**Who needs it, and why**
- Fire services guarding forests, fuel stores and ammunition depots. Wheeled engines bog down there, and crews cannot safely stand near the fire.
- They need a tracked firefighting vehicle that carries its own water, is driven by two people to the scene, and is then worked by radio.

**Fire task**
- 40 L/s at 8 bar at the nozzle.
- At least 1,200 L of usable water, and 75 L each of two additives.
- Refilling or feeding through a Storz 65 hose coupling.
- Aim 100° to each side of straight ahead, from 10° below level to 65° above.

**Movement**
- Ground pressure no more than 55 kPa laden; ground clearance at least 350 mm.
- 50 km/h on roads; a 25° slope, laden.
- Crosses still water afloat with its water tank emptied.
- Radio control from 1.5 km in the open. It must stop by itself if the link is lost.
- Works from -25 to +40 °C.

**Transport**
- Within 7.2 m long, 3.2 m wide and 2.8 m high, with the nozzle pointing ahead.
- No more than 14 t laden.

**Must fit**
- Customers' stores hold track chain with links 350 mm wide at 111 mm pitch. The vehicle must run on it.

**Volume and price**
- 10 vehicles a year, at a selling price of about €450,000.

**Maker**
- A special-vehicle builder with plate, welding, machining, paint and electrical shops. Foundries, forges, gear cutters, moulders, sheet-metal firms and board assemblers are within reach.

---

**What the brief asks in numbers**

At the 14 t limit the vehicle weighs 137 kN. On 25° it needs 137 × sin 25° = 58 kN of pull, plus about 7 kN of rolling resistance. The jet leaves at about 40 m/s, so it pushes back with 40 kg/s × 40 m/s = 1.6 kN.

**Getting over soft ground**

1. *Six wheels a side.* The chain fixes the track width at 350 mm, so length must bring the pressure down. Six wheels at 740 mm pitch give 3.7 m of contact: 137 kN / (2 × 0.35 × 3.7 m²) = 53 kPa. Five at that pitch give 2.96 m and 66 kPa, which fails.

2. *Torsion bars under the floor.* The 670 mm wheels leave only 70 mm between them, so coil springs would have to stand inside the hull and take room along its side walls. A 43 mm bar about 1.8 m long between its heads gives 256 Nm a degree. Fitted one tooth (10.9°) low, it carries 9.8 kN per wheel. At the bump stop it is wound by 35.9°, or 9.2 kNm, and its shank bears 590 MPa. That calls for spring steel, hardened, ground and shot-peened. The price is a stagger of 80 mm between left and right wheels, so that the bars pass each other.

3. *Hollow road wheels.* Two spun aluminium halves are welded rim to rim and carry a moulded tyre. They add buoyancy.

**Where the heavy units go**

4. *Gearbox in the bow, crew behind it, engine amidships, water astern.* With engine and tank exchanged, the 1,430 mm cardan shaft would have to pass a 960 mm tank as well. The chosen order also puts the hose coupling behind a rear door. Its cost is trim: a full tank pulls the stern down afloat.

5. *Bought drive train.* At ten a year and this price, a gearbox of our own would never pay. A 176 kW diesel, a six-speed gearbox with two steering sets, and 6:1 final drives are bought. First gear gives 880 × 4.1 × 6 / 2 = 10.8 kNm a side. We rate it at 9 kNm, which on the 267 mm sprocket radius gives 67 kN from both tracks. Spring-applied brakes of 1.8 kNm act ahead of the final drives and hold 2 × 1.8 × 6 / 0.267 = 81 kN.

**A hull that floats**

6. *Flat welded plate.* Castings or press tools cannot be paid for by ten hulls. S355 plate, mostly 8 mm with a 15 mm bow, is laser-cut and welded. Long plates are split by butt seams to suit our cutting table. Housings for the arms are bored after welding, since welding pulls them out of line.

7. *Openings sealed or high.* Six gasketed belly covers serve the drains. Roof lids, doors and the bow lid close on seals. The side grille is slotted only in its top rows, and a deflector on the bow turns the wave.

**Water from tank to nozzle**

8. *Tank.* Stainless sheet of 5 mm encloses 1.49 × 0.95 × 0.975 m, or 1,380 L. The suction mouth stands 33 mm above its floor, so 1,330 L lie above it.

9. *Hydraulic pump drive.* A shaft from the engine would tie water flow to engine speed. A closed oil loop separates them. The fire pump needs about 55 kW; its motor gives 250 Nm at 2,550 rpm, or 67 kW.

10. *Barrel in line with both axes.* With a plain side elbow the barrel would sit 63 + 145 + 63 = 271 mm beside the pan axis, and the jet would twist it with 1,600 × 0.271 = 434 Nm. A 180° return bend brings the barrel back, so the jet's line crosses both axes.

11. *One swivel, used twice.* Pan and tilt share spigot, bearings, gear case and a 64:1 worm set, which halves the kinds of part. The worm locks itself at rest; whether it needs a brake against driving vibration has to be tested. Pan gets 0.48 × 12 × 64 × 0.42 = 155 Nm. Tilt is rated at 190 Nm; the barrel, roughly 27 kg at 0.37 m, needs about 100 Nm. A handwheel turns either worm without power.

12. *Monitor on the right front of the roof.* Both hatches then clear its box and can open fully. The controller keeps the jet over cab and mast, which costs low aim to the left.

**Control, cables and hoses**

13. The 24 V drive supply runs through two stop contactors and four fused branches: bow, engine, stern and monitor. A lost link or a stop button cuts the fuel and dumps the brake air. An open hatch stops the monitor and the water. Two cables reach the monitor with slack loops for its 240° of pan. The hydraulic loop uses 25 mm bores for 143 L/min.

**How the pieces are made**

- Hull plates, walls, lids, brackets: laser-cut, some bent on the brake. Heavy arms, cranks and anchors: flame-cut, then bored or broached.
- Cross members, necks, mast: sawn from tube. Water pipes, rails, lamp guards: bent.
- Pins, hubs, flanges, swivels: turned. Gear cases: milled from block, since ten sets a year do not pay for a casting pattern.
- Torsion bars: forged, hobbed, hardened and ground. Hatch domes, intake hood and wheel halves: spun.
- Bought: engine, transmission, tracks, dampers, bearings, worm wheels, pump, valves, motors, radio, cameras, lamps and glass.

**Building and servicing it**

1. Weld the hull, bore the housings, paint.
2. Hang the dampers on the hull; fit bushes, arms, bars and wheels.
3. Fit the electrics, driver's controls and seats. Lower in the gearbox; pass half shafts and final drives through the sides.
4. Fit the cooling, then the engine through the roof, then the hydraulic pump from astern.
5. Fit fuel tanks, pipes, pump and water tank.
6. Bolt on the monitor, built on the bench; add windows, bow camera, lids and mast.
7. Wrap and pin the tracks, and tension them by the idler screws.

Oil and dipstick are under a lid in the engine cover. A torsion bar draws out through its arm once the wheel and the arm's cap are off.

**Check against the brief**

The changes called for below are not yet in the model that follows; each holds up its release.

- Flow, 40 L/s at 8 bar: to be tested; the pump is rated 40 L/s at 10 bar. That leaves 2 bar for valves, bends and pipes at about 10 m/s; their losses have to be worked out first.
- Water: not shown. On level ground 1,330 L lie above the suction mouth, but after 1,200 L only 90 mm cover it, and at 4.3 m/s it can draw air sooner. It needs a sump or anti-vortex plate, and its yield measured. At full flow the water lasts 33 s at most, so longer work needs a hose. The pump cannot draw from open water.
- Additives: met, about 87 L each against 75 L.
- Hose coupling: met, Storz 65.
- Aim: missed in part. The axes give ±120° and -15 to +75°. From 25° right to 55° left the lower limit is -7°; then it rises to 0°, to 30° from 70° left, and to 65° from 90° left. The monitor must stand higher and the mast leave its arc; how high, with both hatches free to open, has to be worked out.
- Ground pressure: met, 53 kPa even at 14 t, against 55 kPa.
- Clearance: met, 386 mm under the belly covers' bolt heads, against 350 mm.
- Speed: to be tested; the gearing gives 60 km/h in top.
- Slope: not shown, with 67 kN of pull against 65 kN at 14 t. Losses and rolling resistance are guessed and have to be measured, then the climb tested on firm and soft ground. If one track pulls alone, its grip could pass about 13 kNm, and a drive of 12 kNm that breaks also loses its track's brake. So the final drives are bought for peaks of 22 kNm, above all the engine can send to one track, 880 × 4.1 × 6 = 21.6 kNm. The half shafts bear peaks of 4 kNm against 21.6 / 6 = 3.6 kNm; eight bolts at each of their flanges pass 4.2 kNm by friction, and the sixteen at each sprocket 23 kNm. Both figures need bolts of class 10.9 and friction of 0.15, so both slip torques have to be tested on bare faces.
- Swimming: to be tested. We estimate the grille slots 160 mm above water with the tank empty, but only 40 mm with it full. A crew that forgets to empty it could sink: the grille must be closed tight round the tail pipe, the pipe's equally low mouth given a flap, and cooling through the engine cover's slots alone tested.
- Radio range: to be tested; the set is rated 2 km.
- Stop on lost link: provided for in the circuit; to be tested.
- Temperature: missed in frost, otherwise to be tested. The spray sleeve has 0.8 mm of play for shrinkage, but the tank has no heater, so its water freezes. Tanks, pump, pipes and monitor must be heated; the power has to be worked out.
- Size: met, about 6.45 × 2.86 m, 2.34 m to the antenna and 2.47 m with the barrel fully raised, within 7.2 × 3.2 × 2.8 m.
- Mass: met by estimate, 10 t dry plus 1.4 t water, 0.4 t fuel and 0.4 t additives and crew, or 12.2 t of the 14 t allowed.
- Track chain: met, 108 links a side.
- Crew: met, two seats, each with its own hatch.
- Price: not costed; parts and hours have to be priced against €450,000. Flat plate, the bought drive train and the shared swivel serve it.

One more weak spot: through his window the driver sees the ground only from about 11 m ahead of the bow. Anyone nearer could be run over, so a camera in the bow plate, 1 m up and looking 36° down, shows him that ground on the instrument panel's screen. Its lens covers 100° in height, from the bow to the horizon. Mud can blind it, so he must wipe it before he sets off. For the drive itself it needs a washer.

design.py (build123d, millimetres) builds the pieces and their assembly, and ends with product, the parts list, where each made piece names the folder of its shop programs. Its other words: bodies: what moves as one, the first standing still; joins: how the copies of a body hold; joints: a tree, each at 0 in the pose drawn; stops: copies that meet at the end of a range; loops: pins that close a linkage; couples: gears, screws, belts and cables; followers: pushed along until they touch; rolls: how it runs on the floor; cables: drawn only; order: each copy with the way it comes from, and how far; show: about six seconds of the product at work; along: threaded on before the wire is fixed; carries: the load of its use; yearly: how many are made in a year; spec: the ratings, loads, sizes and flows of such a product; drives: what moves each axis; tools: tool points with their payload. Part 1 of 6:

FILE: design.py
"""The bow points to -y, the driver's left is +x, and y = 0 is the middle of the ground contact."""

from contextlib import contextmanager
from functools import cache
from math import acos, asin, atan2, cos, degrees, dist, hypot, pi, radians, sin, tan

from build123d import *


# ---------------------------------------------------------------- sizes
# Hull, measured to the inner faces of its plates
PLATE, BOW_PLATE, CAB_PLATE, BULKHEAD = 8, 15, 12, 4  # thicknesses
FLOOR_Z, SHELF_Z, ROOF_Z = 410, 1070, 1600
TUB_X, SHELF_X, ROOF_X = 1000, 1420, 1165
NOSE_X, NOSE_Y, NOSE_Z = 805, -3220, 1115
BOW_FOOT_Y, SHOULDER_Z = -2700, 900
CAB_FOOT_Y, CAB_FOOT_Z, CAB_TOP_X, CAB_TOP_Y = -2050, 1335, 945, -1750
FULL_WIDTH_Y = -1500
RECESS_FOOT_X, RECESS_TOP_X, RECESS_BACK_X, RECESS_BACK_Y, RECESS_RUN = 340, 370, 130, -1500, 280
STERN_Y, STERN_FOOT_Y, STERN_KNEE_Z = 3100, 2850, 620
SIDE_SEAM_Y, CAB_SEAM_Y, REAR_SEAM_Y = 450, -750, 1150  # butt welds keep each plate on the laser's table
FLOOR_LENGTH = (STERN_FOOT_Y - BOW_FOOT_Y) / 3
BAY_FRONT_Y, BAY_REAR_Y, PARTITION_X = -748, 935, -450  # engine bay
TOE_WALL_Y, TUNNEL_D, SHAFT_HOLE = -1986, 168, 160  # wall and tunnel keep the crew from gearbox, brakes and cardan shaft
CROSS_MEMBER, CROSS_MEMBER_YS = 80, (-2300, -1600, -800, -250, 550, 1240, 1730, 2790)  # under the feet of gearbox, engine, pump and tank
LIMBER_D, LIMBER_XS = 25, (-900, -600, 0, 600, 900)  # let the bilge through the cross members
MOUSE_HOLE_D, MOUSE_HOLE_YS = 40, (-2020, -1810, -1100, -430, 330, 660, 1060, 1370)  # and under the girders
BELLY_D, BELLY_OPENINGS, BELLY_GASKET = 140, ((150, -665), (150, 330)), 2.5  # in each floor plate: they drain hull, gearbox, sump and tank
DRIVER_X, LEVER_Y, HARNESS_Y = 530, -1755, -1950  # cables cross the cab along the toe wall, under the windows
FOOTWELL_XS, FOOTWELL_ZS, FOOTWELL_Y, HEEL_Y = (265, 765), (520, 940), -2215, -1880  # the driver's feet reach through the toe wall
GIRDER_X, GIRDER_T, GIRDER_TOP = 775, 25, 530  # two girders lead the torsion bars' moments into the cross members
POST_D, POST_H, BOSS_D, BOSS_H = 60, 110, 30, 25  # welded seats for M16 and M8 bolts
DECK_Z, ROOF_TOP, HIGH_Z = FLOOR_Z + POST_H, ROOF_Z + PLATE, SHELF_Z + BOSS_H
PORTS = {  # holes for harness and hoses: across the wall, height and diameter
    "toe wall": (150, 560, 120), "front": (700, 1300, 90), "rear": (430, 1200, 90), "bilge hose": (-120, 1440, 90), "partition": (-500, 1000, 120), "oil tank": (740, 1160, 120)}

# Openings and their lids
SEAL, SEAL_FREE, SEAL_W, LAP = 4, 6, 10, 30  # foam strip under a lid, squeezed and free, and the lid's overlap
HINGE_H, HINGE_GAP, HINGE_LEAF, HINGE_PIN, LID_SWING = 30, 50, 12, 12, 110
CATCH_R, CATCH_PIN, CATCH_STROKE = 35, 8, 10  # an index plunger holds a raised lid by a hole in its hinge strap
HATCH_D, HATCH_DOME_D, HATCH_DOME_H = 500, 380, 105
HATCHES = {"driver's hatch": (480, -1150), "commander's hatch": (-230, -1070)}  # each over its man's head, and outside the circle that the monitor's box sweeps
DOOR_X, DOOR_Z, DOOR_W, DOOR_H = 470, 1100, 700, 760
DEFLECTOR_S, DEFLECTOR_W, DEFLECTOR_H = 35, 1500, 180  # S: up the glacis from the nose
BOW_LID_S, BOW_LID_W, BOW_LID_H = 305, 1580, 685
LATCH_INSET, LATCH_KEY, LATCH_FLATS = 30, 10, 14
LATCH_SWING, LATCH_LEVER_L, LATCH_LEVER_ANGLE, LATCH_STOP_R, LATCH_STOP_D = 90, 170, 110, 40, 12  # inside hatches and doors
ENGINE_LID = (290, 120, 1420, 1560)  # opening: x, y, width, length
SERVICE_LID = (-90, 300, 500, 600)  # in the engine cover, over dipstick and oil filler
TANK_LID = (0, 2125, 1600, 1790)
COVER, COVER_LAP = 6, 40
HOOD_AT, HOOD_D, HOOD_H, STACK_D = (90, -400), 350, 165, 220
GRILLE_Y, GRILLE_S, GRILLE_L, GRILLE_H = 300, 262, 1200, 400
AIR_FENCE_X, AIR_FENCE_L, AIR_FENCE_H = 780, 1520, 70
WINDOW_X, WINDOW_S, WINDOW_W, WINDOW_H, GLASS = 645, 165, 440, 220, 12
PERISCOPE_AT, PERISCOPE_W, PERISCOPE_T, PERISCOPE_H, BROW_LEG, BROW_DEPTH = (DRIVER_X, -1600), 150, 44, 85, 45, 50
FLAP_S, FLAP_H, FLAP_PIVOT, FLAP_SWING = 350, 290, 19.3, 45
GUARD, GUARD_KNEE_Y, GUARD_TIP_Y, GUARD_DROP = 4, -2820, -2990, 120
LAMP_X, LAMP_Y, LAMP_D, SEARCHLIGHT_S = 1235, -2450, 150, 1410
BOW_CAMERA_S = 760  # up the bow plate from its foot: the lens is then 1 m over the ground
LAMP_GUARD_Y, LAMP_BAR_Z, LAMP_STRUT_AT = -2560, 55, (-162, 117)
RAIL_D, RAIL_L, RAIL_H = 20, 1700, 70
GUARD_BRACKET_Y = -2600
TOW_T, TOW_EYE_AT, TOW_EYE_L, TOW_EYE_H = 25, (3165, 730), 385, 180
HOOK_S, HOOK_PAD_T = 210, 12  # S: along the nose cheek from its front edge
LAMP_GUARD = ((140, 0), (140, 285), (-55, 285), (-175, 140), (-135, 70), (-135, 0))  # corners: outward and up from the lamp post's foot
MAST_AT, MAST_D, MAST_H, MAST_BAND_H, CAMERA_H, ANTENNA_D, ANTENNA_H = (885, -1500), 140, 260, 80, 145, 95, 235

# Running gear
GAUGE, TRACK_W, LINKS, LINK_PITCH, KNUCKLE_R, GROUSER = 2500, 350, 108, 111, 20, 30
WHEEL_D, WHEEL_W, RIM_D, WHEEL_SHEET = 670, 140, 622, 6
WHEEL_WEB_T, WHEEL_WEB_H = 20, 35
WHEEL_Z = WHEEL_D / 2 + KNUCKLE_R + GROUSER
STATIONS, STATION_PITCH = 6, 740
STAGGER = 40  # left wheels stand back and right wheels forward, so that the torsion bars pass each other
ARM_L, ARM_T, ARM_DROOP, ARM_BUMP, ARM_REBOUND, ARM_EYE_R = 300, 50, 18, 25, 8, 55
ARM_FACE, PIVOT_D, ARM_BORE, BUSH_D, HOUSING_D = 65, 90, 70, 100, 128  # ARM_FACE: outward from TUB_X
PIVOT_Z = WHEEL_Z + ARM_L * sin(radians(ARM_DROOP))
BAR_D, BAR_HOLE, ANCHOR_X = 43, 63, 850
SPLINE_MODULE, SPLINE_TEETH, SPLINE_ANGLE, SPLINE_PLAY = 1.75, 33, 25, 0.1  # on the torsion bars' upset heads
RIB_T, RIB_TOP, DOUBLER_T, DOUBLER_YS = 15, 1040, 25, (2180, 2840)  # stiffen the side plates at arms and idlers
FINAL_DOUBLER_T, FINAL_DOUBLER_YS, FINAL_DOUBLER_TOP = 20, (-2950, -2245), 940  # and at the final drives
DAMPER_ARM, DAMPER_X, DAMPER_TOP, DAMPER_PIN = 170, 1037, (60, 960), 25
HUB_D, HUB_L, CAP_PCD, CAP_SCREWS = 170, 180, 150, 6
WHEEL_BEARING, BEARING_SPAN = (60, 130, 31), 80  # 6312
SPROCKET_Y, SPROCKET_Z, TEETH, RING_T, RING_X = -2540, 650, 15, 20, 125
SPROCKET_R = LINK_PITCH / 2 / sin(pi / TEETH)
SPROCKET_HUB_D, RING_BORE, RING_PCD, OUTPUT_PCD = 312, 236, 280, 165
IDLER_Y, IDLER_Z, IDLER_D, CRANK_THROW, CRANK_SWING = 2512, 600, 510, 100, 33
CRANK_T = 80  # its eyes bear twice the track's pull
TENSION_SCREW_L, TENSION_BLOCK_T, LOCK_NUT_H = 140, 40, 12
TENSION_SLACK, TENSION_TRAVEL = 10, 50  # forward and aft: together they take up one link, and the idler stays 15 clear of the last wheel
TENSION_HEAD_Y, TENSION_Z = IDLER_Y - ARM_EYE_R - TENSION_SCREW_L, IDLER_Z + 6
TENSION_BLOCK_Y = TENSION_HEAD_Y + TENSION_TRAVEL + LOCK_NUT_H

# Drive train and tanks
SHAFT_X, SHAFT_Z = 150, 760
GEARBOX_OUT_X, GEARBOX_IN_Y, CLUTCH_Y, ENGINE_L = 441, -2050, -620, 1370
SHAFT_L, PILOT_D, PILOT_L, COUPLING_D, COUPLING_PCD, COUPLING_T = 340, 60, 5, 150, 115, 14
DRUM_D, DRUM_W, DRUM_WEB = 300, 52, 12
FINAL_D, FINAL_PCD, FINAL_RATIO, FIRST_GEAR = 300, 344, 6, 4.1
RADIATOR_Y, RADIATOR_W, RADIATOR_H, FAN_Z = 150, 880, 960, 560
MANIFOLD_X, MANIFOLD_Y, MANIFOLD_Z = 400, 400, 200  # where the exhaust leaves each bank, from the clutch flange
SILENCER_X, SILENCER_Y, SILENCER_D, EXHAUST_D, EXHAUST_YS, TAIL_PIPE_D, TAIL_PIPE_Y = 1130, -410, 220, 76, (-500, -595), 114, -220
FISHTAIL_Y, FISHTAIL_Z, FISHTAIL_W, FISHTAIL_H, FISHTAIL_L = -180, 1432, 200, 56, 230  # the tail pipe's flattened end, above the waterline
SILENCER_Z = HIGH_Z + SILENCER_D / 2 + 6
PUMP_X, PUMP_Y, PUMP_L, PUMP_OUT_X, PIPE_Z, PIPE_JOINT_Y = -50, 1190, 330, -350, 900, -950
PUMP_OPENING_D, PUMP_COLLAR_D, PUMP_COLLAR_T = 300, 360, 4  # the hydraulic pump's tail stands through the rear bulkhead, beside the fire pump's motor
PIPE_D, PIPE_WALL, PIPE_BEND, SUCTION_D, GASKET = 76.1, 3, 230, 114.3, 2
DN65, DN100 = (185, 145, 4, 18), (220, 180, 8, 20)  # EN 1092-1 PN16 flanges: outside, bolt circle, holes, thickness
VALVE_L = {DN65: 112, DN100: 127}  # face to face, EN 558 series 13
TANK_Y, TANK_W, TANK_L, TANK_H, TANK_SHEET, SKID_X, SKID_T = 2260, 1500, 960, 980, 5, 400, 10  # 1380 L
FILLER_D, FILLER_AT, REFILL_AT = 168, (0, 2400), (560, 1000)
SUCTION_BEND, SUCTION_MOUTH_L = 152, 40  # the mouth stands 33 over the tank's floor, and reaches 1330 L
DRAIN_THREAD, DRAIN_L = 33.2, 25  # ISO 7 R1
FUEL_X, FUEL_YS, FUEL_L, FUEL_W, FUEL_H, FUEL_SHEET = 890, (1675, 2575), 770, 480, 420, 2  # 4 x 120 L
OIL_XY, DOSING_XYS = (1130, 600), [(700, y) for y in (1135, 1462)]
FUEL_NECK, OIL_NECK, DOSING_NECK, COOLANT_NECK = (70, 0), (-40, -150), (20, -70), (-45, 390)  # each on its own unit
NECK_Z, NECK_D, NECK_THREAD, NECK_PITCH, NECK_PORT = 1555, 76, 59.6, 25.4 / 11, 72  # ISO 7 R2 filler pipes, screwed in through grommets in the roof

# Monitor
MONITOR_AT, SEAT_D, SEAT_T, SEAT_PCD = (-800, -1500), 440, 12, 400
PAN, TILT = 55, 25
PAN_RANGE, TILT_RANGE, SLEEVE_STROKE = (-120, 120), (-15, 75), 50
# The controller lifts the nozzle over the vehicle: from each pan angle on to the left (+), it keeps the tilt at or above the figure given,
# so that the sleeve clears the window flap, the jet passes over cab, mast and antenna, and both hatches open fully wherever the monitor stops
LOWEST_TILT = {PAN_RANGE[0]: TILT_RANGE[0], -25: -7, 55: 0, 70: 30, 90: 65}
ELBOW_R, RETURN_R = 63, 95  # EN 10253 welding bends, DN65
SWIVEL_NECK, SWIVEL_H, GEAR_CASE_H, GEAR_CASE_D, COLLAR_PCD = 45, 100, 60, 204, 187
SWIVEL_BEARING, WORM_BEARING = (85, 110, 13), (20, 42, 12)  # 6817 and 6004
MODULE, WORM_TEETH, WORM_D, WORM_Z, WORM_BOSS, WORM_FACE = 2.5, 64, 32, 32, 65, 18
HANDWHEEL_D, HANDWHEEL_Z, HANDWHEEL_L = 80, 78, 22  # from the encoder's flange: it turns the worm when the power is off
WORM_LEAD = pi * MODULE
WORM_OFFSET = (MODULE * WORM_TEETH + WORM_D) / 2
MOTOR_SQUARE = 44  # screw pattern of gearmotor and encoder
HOSE_THREAD, HOSE_PITCH, WATERWAY = 77.9, 25.4 / 7.5, 64  # NFPA 1963, 2.5 inch NH
BARREL_D, BARREL_START, BARREL_END = 150, 88, 410  # along the barrel from the tilt axis
NOZZLE_D, NOZZLE_END, SLEEVE_D, SLEEVE_END, ROD_Y = 120, 560, 240, 625, 102
BOX_L, BOX_W, BOX_H, BOX_SHEET, BOX_FRAME, BOX_GAP = 440, 300, 250, 2, 5, 2
BOX_AT = (-210, 0, 62)  # from the crossing of the pan axis and the tilt axis's level
BOX_BOLTS = [(x, y) for x in (0, 110) for y in (-100, 20)]
BOX_GLANDS = [(x, y) for y in (110, 70) for x in (-120, 10, 55, 100)]
PEDESTAL_W, PEDESTAL_BACK, PEDESTAL_FRONT, PEDESTAL_H = 270, -240, -50, 234
BOARD_L, BOARD_W, BOARD_T = 160, 100, 1.6
BOARD_HOLES = [(x, y) for x in (-74, 0, 74) for y in (-44, 44)]
PLUGS, PLUG_H = {f"J{k + 1}": (x, y) for k, (y, x) in enumerate((y, x) for y in (-40, 40) for x in (-54, -22, 22, 54))}, 12

PITCH = {3: 0.5, 4: 0.7, 5: 0.8, 6: 1, 8: 1.25, 10: 1.5, 12: 1.75, 16: 2, 24: 3}
CLEARANCE = {4: 4.5, 5: 5.5, 6: 6.6, 8: 9, 10: 11, 12: 13.5, 16: 18}
HEXAGON = {8: (13, 5.3, 6.8), 10: (16, 6.4, 8.4), 12: (18, 7.5, 10.8), 16: (24, 10, 14.8), 24: (36, 15, 21.5)}  # flats, head, nut
SOCKET = {3: (5.5, 2.5), 4: (7, 3), 5: (8.5, 4), 6: (10, 5), 8: (13, 6)}  # head, key
X, Y, Z = Vector(1, 0, 0), Vector(0, 1, 0), Vector(0, 0, 1)
CUT = Mode.SUBTRACT
SIDES = {"left": 1, "right": -1}


# ---------------------------------------------------------------- sketches and features
def polar(radius, angle):
    return radius * cos(radians(angle)), radius * sin(radians(angle))


def ring_of(diameter, count, start=0):
    return [polar(diameter / 2, start + 360 * k / count) for k in range(count)]


def grid(width, length, nx=2, ny=2, centre=(0, 0)):
    """Points round the rim of a rectangle."""
    return [(centre[0] + width * (i / (nx - 1) - 0.5), centre[1] + length * (j / (ny - 1) - 0.5))
            for i in range(nx) for j in range(ny) if i in (0, nx - 1) or j in (0, ny - 1)]


def rounded_path(points, closed=False):
    """Lines through (point, radius) corners, with an arc at each corner that has a radius."""
    corners = []
    for k, (p, radius) in enumerate(points):
        if not radius:
            corners.append((p,))
            continue
        back, on = (points[k - 1][0] - p).normalized(), (points[(k + 1) % len(points)][0] - p).normalized()
        half = acos(back.dot(on)) / 2
        corners.append((p + back * (radius / tan(half)), p + (back + on).normalized() * (radius / sin(half) - radius), p + on * (radius / tan(half))))
    edges = []
    for k, corner in enumerate(corners):
        if len(corner) == 3:
            edges.append(Edge.make_three_point_arc(*corner))
        if closed or k + 1 < len(corners):
            edges.append(Edge.make_line(corner[-1], corners[(k + 1) % len(corners)][0]))
    return Wire(edges)


def outline(*points, on=Plane.XY):
    """A face from corners (x, y) or (x, y, corner radius)."""
    area = sum(a[0] * b[1] - a[1] * b[0] for a, b in zip(points, points[1:] + points[:1]))
    corners = [(on.from_local_coords(p[:2]), p[2] if len(p) > 2 else 0) for p in points[::1 if area > 0 else -1]]
    return Face(rounded_path(corners, closed=True))


def half_section(*points):
    """The section of a round piece from corners (diameter, z) or (diameter, z, chamfer)."""
    flat, corners = [Vector(p[0] / 2, p[1]) for p in points], []
    for k, p in enumerate(points):
        near = (flat[k - 1], flat[(k + 1) % len(flat)])
        corners += [flat[k] + (q - flat[k]).normalized() * p[2] for q in near] if len(p) > 2 else [flat[k]]
    return outline(*[(c.X, c.Y) for c in corners], on=Plane.XZ)


def bent_section(points, thickness, radius, on=Plane.XZ):
    """The section of a bent sheet: points follow one face, and the metal lies to their left."""
    line = [Vector(*p) for p in points]
    lefts = [Z.cross(b - a).normalized() for a, b in zip(line, line[1:])]
    near, far = [], []
    for k, p in enumerate(line):
        a, b = lefts[max(k - 1, 0)], lefts[min(k, len(lefts) - 1)]
        q, turn = p + (a + b) * (thickness / (1 + a.dot(b))), a.cross(b).Z
        radii = (0, 0) if abs(turn) < 1e-9 else (radius + thickness, radius) if turn > 0 else (radius, radius + thickness)
        near.append((p.X, p.Y, radii[0]))
        far.append((q.X, q.Y, radii[1]))
    return outline(*near, *far[::-1], on=on)


def circles(diameter, points):
    """Round holes in the sketch at hand."""
    with Locations(*points):
        Circle(diameter / 2, mode=CUT)


def window(width, height, radius, centre=(0, 0), mode=CUT):
    with Locations(centre):
        RectangleRounded(width, height, radius, mode=mode)


def round_bar(diameter, start, end, mode=Mode.ADD):
    way = Vector(end) - Vector(start)
    add(Solid.make_cylinder(diameter / 2, way.length, Plane(start, z_dir=way)), mode=mode)


def block(xs, ys, zs, radius=0, mode=Mode.ADD):
    """A block between two x, two y and two z, its upright edges rounded."""
    base = outline(*[(x, y, radius) for x, y in ((xs[0], ys[0]), (xs[1], ys[0]), (xs[1], ys[1]), (xs[0], ys[1]))], on=Plane.XY.offset(zs[0]))
    add(Solid.extrude(base, Z * (zs[1] - zs[0])), mode=mode)


def bores(diameter, starts, way, depth):
    add([Solid.make_cylinder(diameter / 2, depth, Plane(p, z_dir=way)) for p in starts], mode=CUT)


def tapped(size, starts, way, depth):
    """Blind threads, drilled three pitches deeper."""
    bores(size, starts, way, depth)
    bores(size - PITCH[size], starts, way, depth + 3 * PITCH[size])


def level(points, z):
    return [(x, y, z) for x, y in points]


def bent_rod(corners, diameter, radius, wall=0):
    """A rod or tube swept along its corners."""
    path = rounded_path([(Vector(p), radius * (0 < k < len(corners) - 1)) for k, p in enumerate(corners)])
    end = Plane(corners[0], z_dir=Vector(corners[1]) - Vector(corners[0]))
    bore = [Wire.make_circle(diameter / 2 - wall, end)] if wall else []
    sweep(Face(Wire.make_circle(diameter / 2, end), bore), path)


def tooth_flanks(module, teeth, pressure, backlash, root, tip):
    """Three points of each rising and falling involute flank; the first tooth is on +x, and root and tip count in modules."""
    pitch_r, pressure = module * teeth / 2, radians(pressure)
    radii = [pitch_r + height * module for height in (-root, (tip - root) / 2, tip)]

    def half_angle(r):
        angle = acos(pitch_r * cos(pressure) / r)
        return degrees((pi * module - backlash * 2) / 4 / pitch_r + tan(pressure) - pressure - tan(angle) + angle)

    return [[polar(r, 360 * k / teeth + way * half_angle(r)) for r in radii[::-way]] for k in range(teeth) for way in (-1, 1)]


def tooth_outline(flanks):
    pairs = zip(flanks, flanks[1:] + flanks[:1])
    return Face(Wire([edge for flank, after in pairs for edge in (Edge.make_three_point_arc(*flank), Edge.make_line(flank[-1], after[0]))]))


def sleeve(bore, outside, length, start=0):
    with BuildPart() as part:
        revolve(half_section((bore, start), (outside, start), (outside, start + length), (bore, start + length)), Axis.Z)
    return part.part


# ---------------------------------------------------------------- hull planes
def sloping(y0, z0, y1, z1):
    """A plane across the vehicle, facing forward and up or down, or aft and down."""
    return Plane((0, y0, z0), X, X.cross(Vector(0, y1 - y0, z1 - z0)))


def through(a, b, c):
    a, b, c = Vector(a), Vector(b), Vector(c)
    return Plane(a, b - a, (b - a).cross(c - a))


def at_y(y):
    return Plane((0, y, 0), X, -Y)


def flip(v):
    return Vector(-v.X, v.Y, v.Z)


def opposite(plane):
    return Plane(flip(plane.origin), -flip(plane.x_dir), flip(plane.z_dir))


def meet(*planes):
    (a, b, c), (p, q, r) = [pl.z_dir for pl in planes], [pl.z_dir.dot(pl.origin) for pl in planes]
    return (b.cross(c) * p + c.cross(a) * q + a.cross(b) * r) / a.dot(b.cross(c))


def valley(own, own_t, other, other_t):
    """Where a plate ends in a hollow corner: there the outer edges meet, and the weld groove opens inward."""
    along = own.z_dir.cross(other.z_dir)
    return Plane(meet(own.offset(own_t), other.offset(other_t), Plane(own.origin, z_dir=along)), z_dir=own.z_dir.cross(along))


FLOOR = Plane((0, 0, FLOOR_Z), X, -Z)
SHELF = Plane((0, 0, SHELF_Z), X, -Z)
ROOF = Plane((0, 0, ROOF_Z), X, Z)
SIDE = Plane((TUB_X, 0, 0), Y, X)
STERN = Plane((0, STERN_Y, 0), -X, Y)
LOWER_STERN = sloping(STERN_Y, STERN_KNEE_Z, STERN_FOOT_Y, FLOOR_Z)
BOW = sloping(BOW_FOOT_Y, FLOOR_Z, NOSE_Y, NOSE_Z)
GLACIS = sloping(NOSE_Y, NOSE_Z, CAB_FOOT_Y, CAB_FOOT_Z)
CAB_FRONT = sloping(CAB_FOOT_Y, CAB_FOOT_Z, CAB_TOP_Y, ROOF_Z)
CAB_CORNER = (TUB_X, CAB_FOOT_Y, CAB_FOOT_Z)
NOSE_CHEEK = through(meet(BOW, SIDE, Plane.XY.offset(SHOULDER_Z)), CAB_CORNER, (NOSE_X, NOSE_Y, NOSE_Z))
CAB_CHEEK = through(CAB_CORNER, (SHELF_X, FULL_WIDTH_Y, SHELF_Z), (CAB_TOP_X, CAB_TOP_Y, ROOF_Z))
UPPER_SIDE = through((SHELF_X, 0, SHELF_Z), (SHELF_X, 1, SHELF_Z), (ROOF_X, 0, ROOF_Z))
RECESS_CHEEK = through((RECESS_FOOT_X, CAB_FOOT_Y, CAB_FOOT_Z), (RECESS_TOP_X, CAB_TOP_Y, ROOF_Z), (RECESS_BACK_X, RECESS_BACK_Y, ROOF_Z))
RECESS_FOOT = meet(GLACIS, Plane.YZ, at_y(RECESS_BACK_Y - RECESS_RUN))
RECESS_BACK = sloping(RECESS_FOOT.Y, RECESS_FOOT.Z, RECESS_BACK_Y, ROOF_Z)
PARTITION = Plane((PARTITION_X, 0, 0), -Y, -X)
GIRDER = Plane((GIRDER_X, 0, 0), Y, X)


def bounded(plane, *edges):
    """The plate that lies in a plane between its neighbours, in the plane's own coordinates."""
    corners = [plane.to_local_coords(meet(plane, a, b)) for a, b in zip(edges, edges[1:] + edges[:1])]
    return outline(*[(c.X, c.Y) for c in corners])


def wheel_ys(side):
    return [STATION_PITCH * (k - (STATIONS - 1) / 2) + side * STAGGER for k in range(STATIONS)]


def pivot_ys(side):
    return [y - ARM_L * cos(radians(ARM_DROOP)) for y in wheel_ys(side)]


def damper_tops(side):
    return [(pivot_ys(side)[k] + DAMPER_TOP[0], DAMPER_TOP[1]) for k in (0, STATIONS - 1)]


def cover_bolts(opening):
    x, y, width, length = opening
    return grid(width + COVER_LAP, length + COVER_LAP, 4, 4, (x, y))


GRILLE_BOLTS = grid(GRILLE_L + COVER_LAP, GRILLE_H + COVER_LAP, 8, 3)
WINDOW_BOLTS = grid(WINDOW_W + 60, WINDOW_H + 60, 3, 2)
SEAT_RING_BOLTS = ring_of(SEAT_PCD, 12, 15)
PERISCOPE_BOLTS = [(x, 0) for x in (-115, 115)]
MAST_BOLTS = ring_of(MAST_D + 34, 4, 45)
MONITOR_GLANDS = [(MONITOR_AT[0] + x, MONITOR_AT[1] + 330) for x in (-20, 20)]
SEARCHLIGHT_GLAND = (70, SEARCHLIGHT_S - 30)
BOW_LID_MID = BOW_LID_S + HINGE_GAP + LAP + BOW_LID_H / 2


def shifted(points, by):
    return [(x + by[0], y + by[1]) for x, y in points]


FUEL_FILLERS = [(side * (FUEL_X + FUEL_NECK[0]), y) for side in (1, -1) for y in FUEL_YS]
ROOF_FILLERS = shifted([OIL_XY], OIL_NECK) + shifted(DOSING_XYS[:1], DOSING_NECK)
COVER_FILLERS = shifted(DOSING_XYS[1:], DOSING_NECK)


# ---------------------------------------------------------------- hull
def hull_plate(plane, *edges, thickness=PLATE):
    with BuildPart() as part:
        extrude(bounded(plane, *edges), thickness)
    return part.part


BELLY_BOLTS = ring_of(BELLY_D + COVER_LAP, 6)
FLOORS_AT = [Pos(0, BOW_FOOT_Y + (k + 0.5) * FLOOR_LENGTH, FLOOR_Z - PLATE) * Rot(0, 0, turn) for k, turn in enumerate((0, 0, 180))]


def make_floor_plate():
    with BuildPart() as part:
        with BuildSketch():
            Rectangle(2 * TUB_X, FLOOR_LENGTH)
            circles(BELLY_D, BELLY_OPENINGS)
            for opening in BELLY_OPENINGS:
                circles(8, shifted(BELLY_BOLTS, opening))
        extrude(amount=PLATE)
    return part.part


def bolted_disc(outside, bore, thickness, size, bolts):
    with BuildPart() as part:
        with BuildSketch():
            Circle(outside / 2)
            circles(CLEARANCE[size], bolts)
            if bore:
                Circle(bore / 2, mode=CUT)
        extrude(amount=thickness)
    return part.part


def make_belly_cover():
    return bolted_disc(BELLY_D + 2 * COVER_LAP, 0, PLATE, 8, BELLY_BOLTS)


def make_belly_gasket():
    return bolted_disc(BELLY_D + 2 * COVER_LAP, BELLY_D, BELLY_GASKET + 0.5, 8, BELLY_BOLTS)


def make_bow_plate():
    with BuildPart() as part:
        add(hull_plate(BOW, FLOOR, SIDE, NOSE_CHEEK, GLACIS, opposite(NOSE_CHEEK), opposite(SIDE), thickness=BOW_PLATE))
        bores(16, level([(0, BOW_CAMERA_S)], 0), Z, BOW_PLATE)
    return part.part


def make_lower_stern_plate():
    return hull_plate(LOWER_STERN, FLOOR, SIDE, STERN, opposite(SIDE))


def make_stern_plate():
    with BuildPart() as part:
        with BuildSketch():
            add(bounded(STERN, LOWER_STERN, SIDE, SHELF, UPPER_SIDE, ROOF, opposite(UPPER_SIDE), SHELF, opposite(SIDE)))
            for side in (1, -1):
                window(DOOR_W, DOOR_H, 80, (side * DOOR_X, DOOR_Z))
            circles(16, STERN_FITTINGS)
            circles(BILGE_PORT_D, [(-BILGE_OUTLET[0], BILGE_OUTLET[1])])
        extrude(amount=PLATE)
    return part.part


BILGE_OUTLET, BILGE_PORT_D = (-860, 1555), 42
STERN_FITTINGS = [(-1150, 1250), (1150, 1250), (0, 1400)]  # two tail lamps and the stop button


def front_side(side):
    with BuildPart() as part:
        with BuildSketch():
            add(bounded(SIDE, FLOOR, at_y(SIDE_SEAM_Y), SHELF.offset(PLATE), at_y(CAB_FOOT_Y), NOSE_CHEEK, BOW))
            circles(HOUSING_D + 0.2, [(y, PIVOT_Z) for y in pivot_ys(side) if y < SIDE_SEAM_Y])
            circles(DAMPER_PIN + 0.2, damper_tops(side)[:1])
            circles(FINAL_D + 2, [(SPROCKET_Y, SPROCKET_Z)])
            circles(CLEARANCE[16], shifted(FINAL_BOLTS, (SPROCKET_Y, SPROCKET_Z)))
        extrude(amount=PLATE)
    return part.part


def rear_side(side):
    with BuildPart() as part:
        with BuildSketch():
            add(bounded(SIDE, FLOOR, LOWER_STERN, STERN, SHELF.offset(PLATE), at_y(SIDE_SEAM_Y)))
            circles(HOUSING_D + 0.2, [(y, PIVOT_Z) for y in pivot_ys(side) if y > SIDE_SEAM_Y] + [(IDLER_Y, IDLER_Z + CRANK_THROW)])
            circles(DAMPER_PIN + 0.2, damper_tops(side)[1:])
        extrude(amount=PLATE)
    return part.part


def make_left_front_side():
    return front_side(1)


def make_right_front_side():
    return front_side(-1)


def make_left_rear_side():
    return rear_side(1)


def make_right_rear_side():
    return rear_side(-1)


def make_front_shelf():
    return hull_plate(SHELF, SIDE.offset(PLATE), at_y(REAR_SEAM_Y), UPPER_SIDE, CAB_CHEEK)


def make_rear_shelf():
    return hull_plate(SHELF, SIDE.offset(PLATE), STERN, UPPER_SIDE, at_y(REAR_SEAM_Y))


def make_nose_cheek():
    return hull_plate(NOSE_CHEEK, BOW, SIDE, GLACIS)


CHEEK_FRONT = (meet(NOSE_CHEEK, BOW, SIDE) + meet(NOSE_CHEEK, BOW, GLACIS)) / 2
CHEEK_WAY = (Vector(CAB_CORNER) - CHEEK_FRONT).normalized()
HOOK_SEAT = Plane(CHEEK_FRONT + CHEEK_WAY * HOOK_S, CHEEK_WAY, NOSE_CHEEK.z_dir).offset(PLATE)


def make_glacis():
    front, cheek, back = (valley(GLACIS, PLATE, plane, t) for plane, t in ((CAB_FRONT, CAB_PLATE), (RECESS_CHEEK, PLATE), (RECESS_BACK, PLATE)))
    with BuildPart() as part:
        with BuildSketch():
            add(bounded(GLACIS, BOW, NOSE_CHEEK, front, cheek, back, opposite(cheek), front, opposite(NOSE_CHEEK)))
            window(BOW_LID_W, BOW_LID_H, 60, (0, BOW_LID_MID))
            circles(16, [SEARCHLIGHT_GLAND])
        extrude(amount=PLATE)
    return part.part


def make_cab_front():
    with BuildPart() as part:
        with BuildSketch():
            add(bounded(CAB_FRONT, valley(CAB_FRONT, CAB_PLATE, GLACIS, PLATE), SIDE.offset(-PLATE), CAB_CHEEK, ROOF, RECESS_CHEEK))
            circles(2 * PLATE, [(RECESS_FOOT_X, 0)])  # weld relief where three plates meet
            window(WINDOW_W, WINDOW_H, 50, (WINDOW_X, WINDOW_S))
            circles(8, shifted(WINDOW_BOLTS, (WINDOW_X, WINDOW_S)))
        extrude(amount=CAB_PLATE)
    return part.part


def make_recess_cheek():
    return hull_plate(RECESS_CHEEK, valley(RECESS_CHEEK, PLATE, GLACIS, PLATE), CAB_FRONT, ROOF, valley(RECESS_CHEEK, PLATE, RECESS_BACK, PLATE))


def make_recess_back():
    cheek = valley(RECESS_BACK, PLATE, RECESS_CHEEK, PLATE)
    return hull_plate(RECESS_BACK, valley(RECESS_BACK, PLATE, GLACIS, PLATE), cheek, ROOF, opposite(cheek))


def on_cheek(y, z):
    """A level frame on the outer face of the left cab cheek."""
    return Plane(meet(CAB_CHEEK.offset(PLATE), at_y(y), Plane.XY.offset(z)), Z.cross(CAB_CHEEK.z_dir), CAB_CHEEK.z_dir)


VISION_BLOCK, LAMP_GLAND = on_cheek(-1560, 1450), on_cheek(-2130, 1135)


def make_cab_cheek():
    with BuildPart() as part:
        with BuildSketch():
            add(bounded(CAB_CHEEK, SHELF, UPPER_SIDE, ROOF, CAB_FRONT, at_y(CAB_FOOT_Y + PLATE), SIDE.offset(PLATE)))
            with Locations(CAB_CHEEK.location.inverse() * VISION_BLOCK.offset(-PLATE).location):
                RectangleRounded(150, 60, 15, mode=CUT)
            circles(16, [CAB_CHEEK.to_local_coords(LAMP_GLAND.offset(-PLATE).origin)])
        extrude(amount=PLATE)
    return part.part


def make_left_upper_side():
    with BuildPart() as part:
        with BuildSketch():
            add(bounded(UPPER_SIDE, SHELF, at_y(REAR_SEAM_Y), ROOF, CAB_CHEEK))
            window(GRILLE_L, GRILLE_H, 40, (GRILLE_Y, GRILLE_S))
            circles(8, shifted(GRILLE_BOLTS, (GRILLE_Y, GRILLE_S)))
        extrude(amount=PLATE)
    return part.part


BAY_OUTLET = (1060, 480)  # of the engine bay's bilge pump: y, and up the plate


def make_right_upper_side():
    with BuildPart() as part:
        add(hull_plate(UPPER_SIDE, SHELF, at_y(REAR_SEAM_Y), ROOF, CAB_CHEEK))
        bores(BILGE_PORT_D, level([BAY_OUTLET], 0), Z, PLATE)
    return part.part


def make_rear_upper_side():
    return hull_plate(UPPER_SIDE, SHELF, STERN, ROOF, at_y(REAR_SEAM_Y))


def make_cab_roof():
    left = (UPPER_SIDE, CAB_CHEEK, CAB_FRONT, RECESS_CHEEK)
    with BuildPart() as part:
        with BuildSketch():
            add(bounded(ROOF, at_y(CAB_SEAM_Y), *left, RECESS_BACK, *[opposite(p) for p in left[::-1]]))
            circles(HATCH_D + 2 * LAP, HATCHES.values())
            circles(SEAT_PCD - 60, [MONITOR_AT])
            circles(8, shifted(SEAT_RING_BOLTS, MONITOR_AT))
            circles(16, MONITOR_GLANDS)
            circles(40, [MAST_AT])
            circles(8, shifted(MAST_BOLTS, MAST_AT))
            window(PERISCOPE_W + 2, PERISCOPE_T + 2, 7, PERISCOPE_AT)
            circles(8, shifted(PERISCOPE_BOLTS, PERISCOPE_AT))
        extrude(amount=PLATE)
    return part.part


def roof_with_opening(front, rear, opening, fillers):
    with BuildPart() as part:
        with BuildSketch():
            add(bounded(ROOF, front, UPPER_SIDE, rear, opposite(UPPER_SIDE)))
            window(*opening[2:], 40, opening[:2])
            circles(8, cover_bolts(opening))
            circles(NECK_PORT, fillers)
        extrude(amount=PLATE)
    return part.part


def make_engine_roof():
    return roof_with_opening(at_y(CAB_SEAM_Y), at_y(REAR_SEAM_Y), ENGINE_LID, ROOF_FILLERS)


def make_rear_roof():
    return roof_with_opening(at_y(REAR_SEAM_Y), STERN, TANK_LID, FUEL_FILLERS)


NOTCH_PLAY = 0.1


def girder_notch(side):
    """Corners (x, z) of the notch by which a wall stands over a girder."""
    near, far = side * (GIRDER_X - NOTCH_PLAY), side * (GIRDER_X + GIRDER_T + NOTCH_PLAY)
    return (near, FLOOR_Z), (far, FLOOR_Z), (far, GIRDER_TOP), (near, GIRDER_TOP)


def clear_floor(way=1):
    """In the sketch of a plate that stands along the floor: notches for the cross members and holes for the torsion bars."""
    for y in CROSS_MEMBER_YS:
        window(CROSS_MEMBER + 2 * NOTCH_PLAY, 2 * CROSS_MEMBER, 10, (way * y, FLOOR_Z))
    circles(BAR_HOLE, [(way * y, PIVOT_Z) for side in (1, -1) for y in pivot_ys(side)])


def bulkhead(*holes):
    with BuildPart() as part:
        with BuildSketch():
            add(bounded(at_y(0), FLOOR, SIDE, SHELF, UPPER_SIDE, ROOF, PARTITION))
            add(outline(*girder_notch(1)), mode=CUT)
            for x, z, diameter in holes:
                circles(diameter, [(x, z)])
        extrude(amount=BULKHEAD)
    return part.part


def make_bulkhead():
    """Closes the engine bay toward the cab"""
    return bulkhead((SHAFT_X, SHAFT_Z, SHAFT_HOLE), PORTS["front"])


PUMP_COLLAR_SCREWS = ring_of((PUMP_OPENING_D + PUMP_COLLAR_D) / 2, 8, 22.5)


def make_rear_bulkhead():
    return bulkhead(PORTS["bilge hose"], PORTS["rear"], (SHAFT_X, SHAFT_Z, PUMP_OPENING_D), *[(x, z, 5) for x, z in shifted(PUMP_COLLAR_SCREWS, (SHAFT_X, SHAFT_Z))])


def make_partition():
    """Wall between engine bay and passage"""
    y, z, diameter = PORTS["partition"]
    with BuildPart() as part:
        with BuildSketch():
            add(bounded(PARTITION, FLOOR, at_y(BAY_FRONT_Y - BULKHEAD), ROOF, at_y(BAY_REAR_Y)))
            clear_floor(-1)
            circles(diameter, [(-y, z)])
        extrude(amount=BULKHEAD)
    return part.part


def make_toe_wall():
    """Closes the cab toward gearbox and brakes"""
    top, (x, z, diameter) = CAB_FOOT_Z - 2, PORTS["toe wall"]
    (right, left), (low, high), gap = FOOTWELL_XS, FOOTWELL_ZS, BULKHEAD + NOTCH_PLAY
    with BuildPart() as part:
        extrude(bent_section([(TOE_WALL_Y, FLOOR_Z), (TOE_WALL_Y, top), (CAB_FOOT_Y, top)], BULKHEAD, 6, Plane.YZ), TUB_X, both=True)
        for side in (1, -1):
            extrude(outline(*girder_notch(side), on=at_y(TOE_WALL_Y)), BULKHEAD, dir=-Y, mode=CUT)
        bores(SHAFT_HOLE, [(SHAFT_X, TOE_WALL_Y, SHAFT_Z)], -Y, BULKHEAD)
        bores(diameter, [(x, TOE_WALL_Y, z)], -Y, BULKHEAD)
        block((right - NOTCH_PLAY, left + NOTCH_PLAY), (FOOTWELL_Y, HEEL_Y), (low - gap, high + gap), mode=CUT)
    return part.part


FOOTWELL_LIP_Y = TOE_WALL_Y + 6


def make_footwell():
    """Heel plate, front wall for the pedals, and top"""
    (right, left), (low, high) = FOOTWELL_XS, FOOTWELL_ZS
    with BuildPart() as part:
        extrude(bent_section([(HEEL_Y, low), (FOOTWELL_Y, low), (FOOTWELL_Y, high), (FOOTWELL_LIP_Y, high)], BULKHEAD, 6, Plane.YZ.offset(right)), left - right, dir=X)
    return part.part


def make_footwell_side():
    low, high = FOOTWELL_ZS
    with BuildPart() as part:
        extrude(outline((FOOTWELL_LIP_Y, low), (FOOTWELL_Y, low, 6), (FOOTWELL_Y, high, 6), (FOOTWELL_LIP_Y, high)), BULKHEAD)
    return part.part


def make_shaft_tunnel():
    """Guards the cardan shaft between the seats, and catches it if a joint breaks"""
    return sleeve(TUNNEL_D - 2 * PIPE_WALL, TUNNEL_D, BAY_FRONT_Y - BULKHEAD - TOE_WALL_Y)


def exhaust_corners(side):
    """From a bank's manifold forward, and then across and up to the silencer."""
    x, z, y = SHAFT_X + side * MANIFOLD_X, SHAFT_Z + MANIFOLD_Z, EXHAUST_YS[side < 0]
    return Vector(x, CLUTCH_Y + MANIFOLD_Y, z), Vector(x, y, z), Vector(SILENCER_X - SILENCER_D / 2, y, SILENCER_Z)


def make_radiator_wall():
    """Stands on the left girder round the core, so that the fan draws through the engine cover's inner slots and blows out of its outer ones and the side grille"""
    front, rear, top = RADIATOR_Y - RADIATOR_W / 2 - 2, RADIATOR_Y + RADIATOR_W / 2 + 2, DECK_Z + RADIATOR_H + 2
    tongue = [ENGINE_LID[1] + way * (ENGINE_LID[3] / 2 - 2) for way in (1, -1)]
    with BuildPart() as part:
        with BuildSketch():
            add(outline((BAY_FRONT_Y, GIRDER_TOP), (front, GIRDER_TOP), (front, top), (rear, top), (rear, GIRDER_TOP), (BAY_REAR_Y - BULKHEAD, GIRDER_TOP),
                        (BAY_REAR_Y - BULKHEAD, ROOF_Z), (tongue[0], ROOF_Z), (tongue[0], ROOF_TOP - 1), (tongue[1], ROOF_TOP - 1), (tongue[1], ROOF_Z), (BAY_FRONT_Y, ROOF_Z)))
            for side in (1, -1):
                _, a, b = exhaust_corners(side)
                circles(EXHAUST_D + 24, [(a.Y, round(a.Z + (b.Z - a.Z) * (GIRDER_X - a.X) / (b.X - a.X)))])
            circles(PORTS["oil tank"][2], [PORTS["oil tank"][:2]])
        extrude(amount=BULKHEAD)
    return part.part


def grommet(hole, sheet):
    with BuildPart() as part:
        bore, lip = hole - 12, hole + 6
        revolve(half_section((bore, -5, 1), (lip, -5, 2), (lip, 0), (hole, 0), (hole, sheet), (lip, sheet), (lip, sheet + 5, 2), (bore, sheet + 5, 1)), Axis.Z)
    return part.part


def make_bulkhead_grommet():
    return grommet(PORTS["front"][2], BULKHEAD)


def make_partition_grommet():
    return grommet(PORTS["partition"][2], BULKHEAD)


def make_stern_grommet():
    return grommet(BILGE_PORT_D, PLATE)


def make_roof_grommet():
    return grommet(NECK_PORT, PLATE)


def make_cover_grommet():
    return grommet(NECK_PORT, COVER)


def make_anchor_girder():
    front, rear = CROSS_MEMBER_YS[0] + CROSS_MEMBER / 2, CROSS_MEMBER_YS[-2] - CROSS_MEMBER / 2
    with BuildPart() as part:
        with BuildSketch():
            add(outline((front + NOTCH_PLAY, FLOOR_Z), (rear - NOTCH_PLAY, FLOOR_Z), (rear - NOTCH_PLAY, GIRDER_TOP), (front + NOTCH_PLAY, GIRDER_TOP)))
            clear_floor()
            circles(MOUSE_HOLE_D, [(y, FLOOR_Z) for y in MOUSE_HOLE_YS])
        extrude(amount=GIRDER_T)
    return part.part


def make_cross_member():
    with BuildPart() as part:
        with BuildSketch():
            RectangleRounded(CROSS_MEMBER, CROSS_MEMBER, 10)
            RectangleRounded(CROSS_MEMBER - 10, CROSS_MEMBER - 10, 5, mode=CUT)
        extrude(amount=2 * TUB_X - 2)
        bores(LIMBER_D, [(-CROSS_MEMBER / 2, (LIMBER_D - CROSS_MEMBER) / 2 + 6, TUB_X - 1 + x) for x in LIMBER_XS], X, CROSS_MEMBER)
    return part.part


def make_post():
    with BuildPart() as part:
        revolve(half_section((0, 0), (POST_D, 0, 2), (POST_D, POST_H, 2), (0, POST_H)), Axis.Z)
        tapped(16, [(0, 0, POST_H)], -Z, 36)
    return part.part


def make_mount_pad():
    """Takes a post's place on a cross member"""
    height = POST_H - CROSS_MEMBER
    with BuildPart() as part:
        revolve(half_section((16, 0), (POST_D, 0, 2), (POST_D, height, 2), (16, height)), Axis.Z)
    return part.part


def make_boss():
    with BuildPart() as part:
        revolve(half_section((8, 0), (BOSS_D, 0, 1), (BOSS_D, BOSS_H, 1), (8, BOSS_H)), Axis.Z)
    return part.part


def track_guard(side):
    """Sheet over the sprocket: it meets the shelf along the cheek's foot and dips at the front."""
    inner, outer = meet(SHELF, CAB_CHEEK, SIDE.offset(PLATE)), meet(SHELF, CAB_CHEEK, UPPER_SIDE)
    edge = SHELF_X + 10
    with BuildPart() as part:
        section = bent_section([(outer.Y, 0), (GUARD_KNEE_Y, 0), (GUARD_TIP_Y, -GUARD_DROP)], GUARD, 6, Plane.YZ.offset(inner.X))
        extrude(section, edge - inner.X, dir=X)
        extrude(outline((inner.X, inner.Y), (outer.X, outer.Y), (inner.X, outer.Y)), 2 * GUARD, both=True, mode=CUT)
        if side < 0:
            mirror(about=Plane.YZ, mode=Mode.REPLACE)
    return part.part


def make_left_track_guard():
    return track_guard(1)


def make_right_track_guard():
    return track_guard(-1)


def make_guard_bracket():
    """Lets a man stand on the track guard"""
    with BuildPart() as part:
        reach = SHELF_X - TUB_X - PLATE
        extrude(outline((0, 0), (0, -60), (reach, -15), (reach, 0)), PLATE)
    return part.part


def make_towing_eye():
    """Lapped onto the rear side plate and welded all round, so that the pull goes along that plate"""
    half = TOW_EYE_H / 2
    with BuildPart() as part:
        with BuildSketch():
            add(outline((-TOW_EYE_L, -half, 40), (-60, -half, 100), (55, -45, 50), (55, 45, 50), (-60, half, 100), (-TOW_EYE_L, half, 40)))
            circles(50, [(0, 0)])
        extrude(amount=TOW_T)
    return part.part


def make_hook_pad():
    """Spreads the hook's pull to the nose cheek's edges."""
    with BuildPart() as part:
        extrude(outline((-160, -125, 25), (160, -85, 25), (160, 85, 25), (-160, 125, 25)), HOOK_PAD_T)
    return part.part


def make_towing_hook():
    with BuildPart() as part:
        extrude(outline((-140, 0), (140, 0), (140, 12), (-25, 25, 20), (-25, 72, 20), (55, 68, 6), (55, 88, 8), (-85, 120, 45)), TOW_T)
    return part.part


def make_lamp_bracket():
    """The lamp's stud drops through it; a nut from below holds the lamp as it is aimed."""
    with BuildPart() as part:
        extrude(bent_section([(50, 0), (50, POST_H), (-25, POST_H)], PLATE, 1.5 * PLATE, Plane.YZ), POST_D / 2, both=True)
        bores(CLEARANCE[16], [(0, 0, POST_H)], -Z, PLATE)
    return part.part


def hoop(length, height):
    return [(-length / 2, 0, 0), (-length / 2, 0, height), (length / 2, 0, height), (length / 2, 0, 0)]


RAIL_BEND = 30
HANDRAIL, HANDLE = hoop(RAIL_L, RAIL_H), hoop(180, RAIL_H)
LAMP_LOOP = level(LAMP_GUARD, 0)
LAMP_STAY = [(0, 0, 0), (0, 0, LAMP_GUARD[1][1]), (0, -330, LAMP_GUARD[1][1])]


def make_handrail():
    with BuildPart() as part:
        bent_rod(HANDRAIL, RAIL_D, RAIL_BEND)
    return part.part


def make_handrail_post():
    with BuildPart() as part:
        round_bar(RAIL_D, (0, 0, 0), (0, 0, RAIL_H - RAIL_D / 2))
    return part.part


def make_handle():
    with BuildPart() as part:
        bent_rod(HANDLE, RAIL_D, RAIL_BEND)
    return part.part


def make_lamp_guard():
    with BuildPart() as part:
        bent_rod(LAMP_LOOP, RAIL_D, RAIL_BEND)
    return part.part


def make_lamp_guard_stay():
    with BuildPart() as part:
        bent_rod(LAMP_STAY, RAIL_D, 2 * RAIL_BEND)
    return part.part


def make_lamp_guard_bar():
    with BuildPart() as part:
        round_bar(RAIL_D, (0, 0, LAMP_GUARD[-1][0] + RAIL_D / 2), (0, 0, LAMP_GUARD[0][0] - RAIL_D / 2))
    return part.part


LAMP_STRUT = Plane((LAMP_X + LAMP_STRUT_AT[0], LAMP_GUARD_Y, SHELF_Z + LAMP_STRUT_AT[1]), z_dir=-NOSE_CHEEK.z_dir).offset(RAIL_D / 2 + 0.8)


def make_lamp_guard_strut():
    """From the guard's inner corner square onto the nose cheek."""
    with BuildPart() as part:
        round_bar(RAIL_D, (0, 0, 0), (0, 0, round(NOSE_CHEEK.to_local_coords(LAMP_STRUT.origin).Z - PLATE, 1)))
    return part.part


# ---------------------------------------------------------------- lids, doors and windows
def make_hinge_lug():
    with BuildPart() as part:
        with BuildSketch():
            add(outline((-27, -HINGE_H), (27, -HINGE_H), (19, 20, 18), (-19, 20, 18)))
            circles(HINGE_PIN + 0.3, [(0, 0)])
        extrude(amount=HINGE_LEAF)
    return part.part


CATCH_AT = polar(CATCH_R, LID_SWING)


def make_catch_lug():
    """A hinge lug with a seat for the plunger"""
    with BuildPart() as part:
        with BuildSketch():
            add(outline((-27, -HINGE_H), (27, -HINGE_H), (19, 14, 18), (0, 49, 14), (-28, 49, 15)))
            circles(HINGE_PIN + 0.3, [(0, 0)])
            circles(16, [CATCH_AT])
        extrude(amount=HINGE_LEAF)
    return part.part


def make_lid_catch():
    with BuildPart() as part:
        revolve(half_section((CATCH_PIN + 0.1, -HINGE_LEAF), (16, -HINGE_LEAF, 1), (16, 18), (CATCH_PIN + 0.1, 18), (CATCH_PIN + 0.1, 14), (11.1, 14), (11.1, 10 - CATCH_STROKE),
                             (CATCH_PIN + 0.1, 10 - CATCH_STROKE)), Axis.Z)
        with BuildSketch():
            RegularPolygon(9.5, 6, major_radius=False)
            Circle(7, mode=CUT)
        extrude(amount=8)
    return part.part

def make_lid_catch_pin():
    """Drawn back, and resting in its notch; a quarter turn of the knob lets its spring shoot it."""
    knob = 18 + CATCH_STROKE
    with BuildPart() as part:
        revolve(half_section((0, -HINGE_LEAF), (CATCH_PIN, -HINGE_LEAF, 1), (CATCH_PIN, 10), (11, 10), (11, 14), (CATCH_PIN, 14), (CATCH_PIN, knob), (18, knob), (18, knob + 10),
                             (31, knob + 14), (31, knob + 22, 3), (0, knob + 22)), Axis.Z)
    return part.part


def make_hinge_strap():
    """Its horn comes down on the hull when the lid is wide open."""
    foot, reach = SEAL + PLATE - HINGE_H, 42
    horn = polar(reach, 180 + degrees(asin(HINGE_H / reach)) - LID_SWING)
    with BuildPart() as part:
        with BuildSketch():
            add(outline((-20, -20, 18), (HINGE_GAP - 5, -20), (HINGE_GAP - 3, foot), (HINGE_GAP + 57, foot), (HINGE_GAP + 57, foot + 12), (10, 24, 20), (horn[0] + 12, horn[1]), horn))
            circles(HINGE_PIN + 0.3, [(0, 0)])
            circles(CATCH_PIN + 0.5, [(CATCH_R, 0)])
        extrude(amount=HINGE_LEAF)
    return part.part


HINGE_GRIP = 3 * HINGE_LEAF + 2


def make_hinge_pin():
    groove = HINGE_GRIP + 0.3
    with BuildPart() as part:
        revolve(half_section((0, 4), (20, 4, 1), (20, 0), (HINGE_PIN, 0), (HINGE_PIN, -groove), (9, -groove), (9, -groove - 1.15),
                             (HINGE_PIN, -groove - 1.15), (HINGE_PIN, -groove - 5, 1), (0, -groove - 5)), Axis.Z)
    return part.part


def make_e_clip():
    with BuildPart() as part:
        with BuildSketch():
            Circle(9.25)
            Circle(4.5, mode=CUT)
            add(outline((0, -3.8), (10, -3.8), (10, 3.8), (0, 3.8)), mode=CUT)
        extrude(amount=1.1)
    return part.part


DOG_Z = -PLATE - 0.1  # the dog's upper face, below the hull's outer face
LATCH_SHOULDER, LATCH_STUB = DOG_Z - SEAL - PLATE, PLATE - 0.5


def make_latch_spindle():
    """Turned by a 10 mm key from outside, or by its dog's lever from inside"""
    end = LATCH_SHOULDER - LATCH_STUB
    with BuildPart() as part:
        revolve(half_section((LATCH_KEY, 18), (32, 18, 2), (32, 0), (20, 0), (20, end, 0.5), (8, end), (8, 4), (LATCH_KEY, 4)), Axis.Z)
        with BuildSketch(Plane.XY.offset(18)):
            RegularPolygon(LATCH_KEY / 2, 6, major_radius=False)
        extrude(amount=-LATCH_KEY, mode=CUT)
        for side in (1, -1):
            block((-12, 12), sorted((side * LATCH_FLATS / 2, side * 12)), (end, LATCH_SHOULDER), mode=CUT)
    return part.part


LATCH_SPRING_T = 14


def make_latch_spring():
    """Rubber washer that seals the spindle and keeps the dog where it is turned"""
    return sleeve(19.6, 36, LATCH_SPRING_T)


DOG = [(0, -24, 20), (LATCH_INSET + 18, -14, 8), (LATCH_INSET + 18, 14, 8), (0, 24, 20), (-55, 12, 10), (-55, -12, 10)]
DOG_FLANKS = [(Vector(*a[:2]), Vector(*b[:2])) for a, b in (DOG[:2], DOG[2:4])]
DOG_RAMP, DOG_RAMP_ANGLE = 3, 20  # it draws the lid onto its seal


def latch_dog(blank, flanks):
    with BuildSketch() as hole:
        Circle(10.1)
        Rectangle(30, LATCH_FLATS + 0.2, mode=Mode.INTERSECT)
    with BuildPart() as part:
        with BuildSketch():
            add(blank)
            add(hole.sketch, mode=CUT)
        extrude(amount=PLATE)
        for start, end in flanks:
            ramp = Plane(start + Z * (PLATE - DOG_RAMP), z_dir=Z.rotate(Axis((0, 0, 0), end - start), DOG_RAMP_ANGLE))
            split(bisect_by=ramp, keep=Keep.BOTTOM)
    return part.part


def make_latch_dog():
    return latch_dog(outline(*DOG), DOG_FLANKS)


LATCH_KNOB_AT, LATCH_STOP_AT = polar(LATCH_LEVER_L, LATCH_LEVER_ANGLE), polar(LATCH_STOP_R, LATCH_LEVER_ANGLE + LATCH_SWING)


def make_latch_lever():
    """The dog of a hatch or door: 60 to 80 N on its knob turn it, and a pin in its slot stops it open and shut"""
    with BuildSketch() as blank:
        add(outline(*DOG[:4], (-55, 65, 30), (-55, -28, 12)))
        SlotCenterPoint(Vector(*LATCH_KNOB_AT) / 2, LATCH_KNOB_AT, 32)
        SlotArc(Edge.make_circle(LATCH_STOP_R, start_angle=LATCH_LEVER_ANGLE, end_angle=LATCH_LEVER_ANGLE + LATCH_SWING), LATCH_STOP_D + 0.6, mode=CUT)
        circles(10, [LATCH_KNOB_AT])
    return latch_dog(blank.sketch, DOG_FLANKS[:1])


def make_latch_knob():
    with BuildPart() as part:
        with Locations((0, 0, 18)):
            Sphere(20)
        split(bisect_by=Plane.XY)
        round_bar(10, (0, 0, 0), (0, 0, -PLATE))
    return part.part


def make_latch_stop():
    with BuildPart() as part:
        round_bar(LATCH_STOP_D, (0, 0, 0), (0, 0, 20))
    return part.part


def make_latch_washer():
    return sleeve(8.4, 24, 2)


def lid(width, height, radius, latches):
    """A lid about the middle of its opening, its hinge toward -y."""
    with BuildPart() as part:
        with BuildSketch():
            RectangleRounded(width + 2 * LAP, height + 2 * LAP, radius + LAP)
            circles(20.4, [(x, height / 2 - LATCH_INSET) for x in latches])
        extrude(amount=PLATE)
    return part.part


def lid_seal(width, height, radius):
    with BuildPart() as part:
        with BuildSketch():
            RectangleRounded(width + LAP + SEAL_W, height + LAP + SEAL_W, radius + (LAP + SEAL_W) / 2)
            window(width + LAP - SEAL_W, height + LAP - SEAL_W, radius + (LAP - SEAL_W) / 2)
        extrude(amount=SEAL_FREE)
    return part.part


BOW_LID_LATCHES = (-450, 450)


def make_rear_door():
    return lid(DOOR_H, DOOR_W, 80, [0])


def make_door_seal():
    return lid_seal(DOOR_H, DOOR_W, 80)


def make_gearbox_lid():
    return lid(BOW_LID_W, BOW_LID_H, 60, BOW_LID_LATCHES)


def make_gearbox_lid_seal():
    return lid_seal(BOW_LID_W, BOW_LID_H, 60)


def make_engine_lid():
    return lid(SERVICE_LID[3], SERVICE_LID[2], 60, [0])


def make_engine_lid_seal():
    return lid_seal(SERVICE_LID[3], SERVICE_LID[2], 60)


def make_wave_deflector():
    with BuildPart() as part:
        with BuildSketch():
            RectangleRounded(DEFLECTOR_W, DEFLECTOR_H, 40)
        extrude(amount=PLATE)
    return part.part


def make_deflector_pad():
    with BuildPart() as part:
        with BuildSketch():
            RectangleRounded(DEFLECTOR_W - 100, 40, 10)
        extrude(amount=SEAL)
    return part.part


HATCH_SWITCH_AT, HATCH_SWITCH_L = polar((HATCH_D + LAP) / 2, 150), 45  # under the seal, it senses the shut hatch


def make_hatch_switch():
    with BuildPart() as part:
        round_bar(12, (0, 0, 0), (0, 0, -HATCH_SWITCH_L))
    return part.part


def make_hatch_coaming():
    with BuildPart() as part:
        with BuildSketch():
            Circle(HATCH_D / 2 + 55)
            window(220, 200, 30, (0, -HATCH_D / 2 - 15), Mode.ADD)
            circles(HATCH_D, [(0, 0)])
            circles(12, [HATCH_SWITCH_AT])
        extrude(amount=PLATE)
    return part.part


def make_hatch_seal():
    return sleeve(HATCH_D + LAP - SEAL_W, HATCH_D + LAP + SEAL_W, SEAL_FREE)


def make_hatch_ring():
    with BuildPart() as part:
        with BuildSketch():
            Circle(HATCH_D / 2 + LAP)
            circles(HATCH_DOME_D - 40, [(0, 0)])
            circles(20.4, [(0, HATCH_D / 2 - LATCH_INSET)])
        extrude(amount=PLATE)
    return part.part


HATCH_DOME = [(0, 0), (70, 0), (150, 30), (HATCH_DOME_D / 2, HATCH_DOME_H)]  # outer face: radius, depth below the crown
HOOD = [(0, 0), (120, 0), (HOOD_D / 2, 30), (HOOD_D / 2, HOOD_H - 45)]


def spun(profile, thickness, radius):
    with BuildPart() as part:
        revolve(bent_section(profile, thickness, radius), Axis.Z)
    return part.part


def make_hatch_dome():
    return spun(HATCH_DOME, 3, 60)
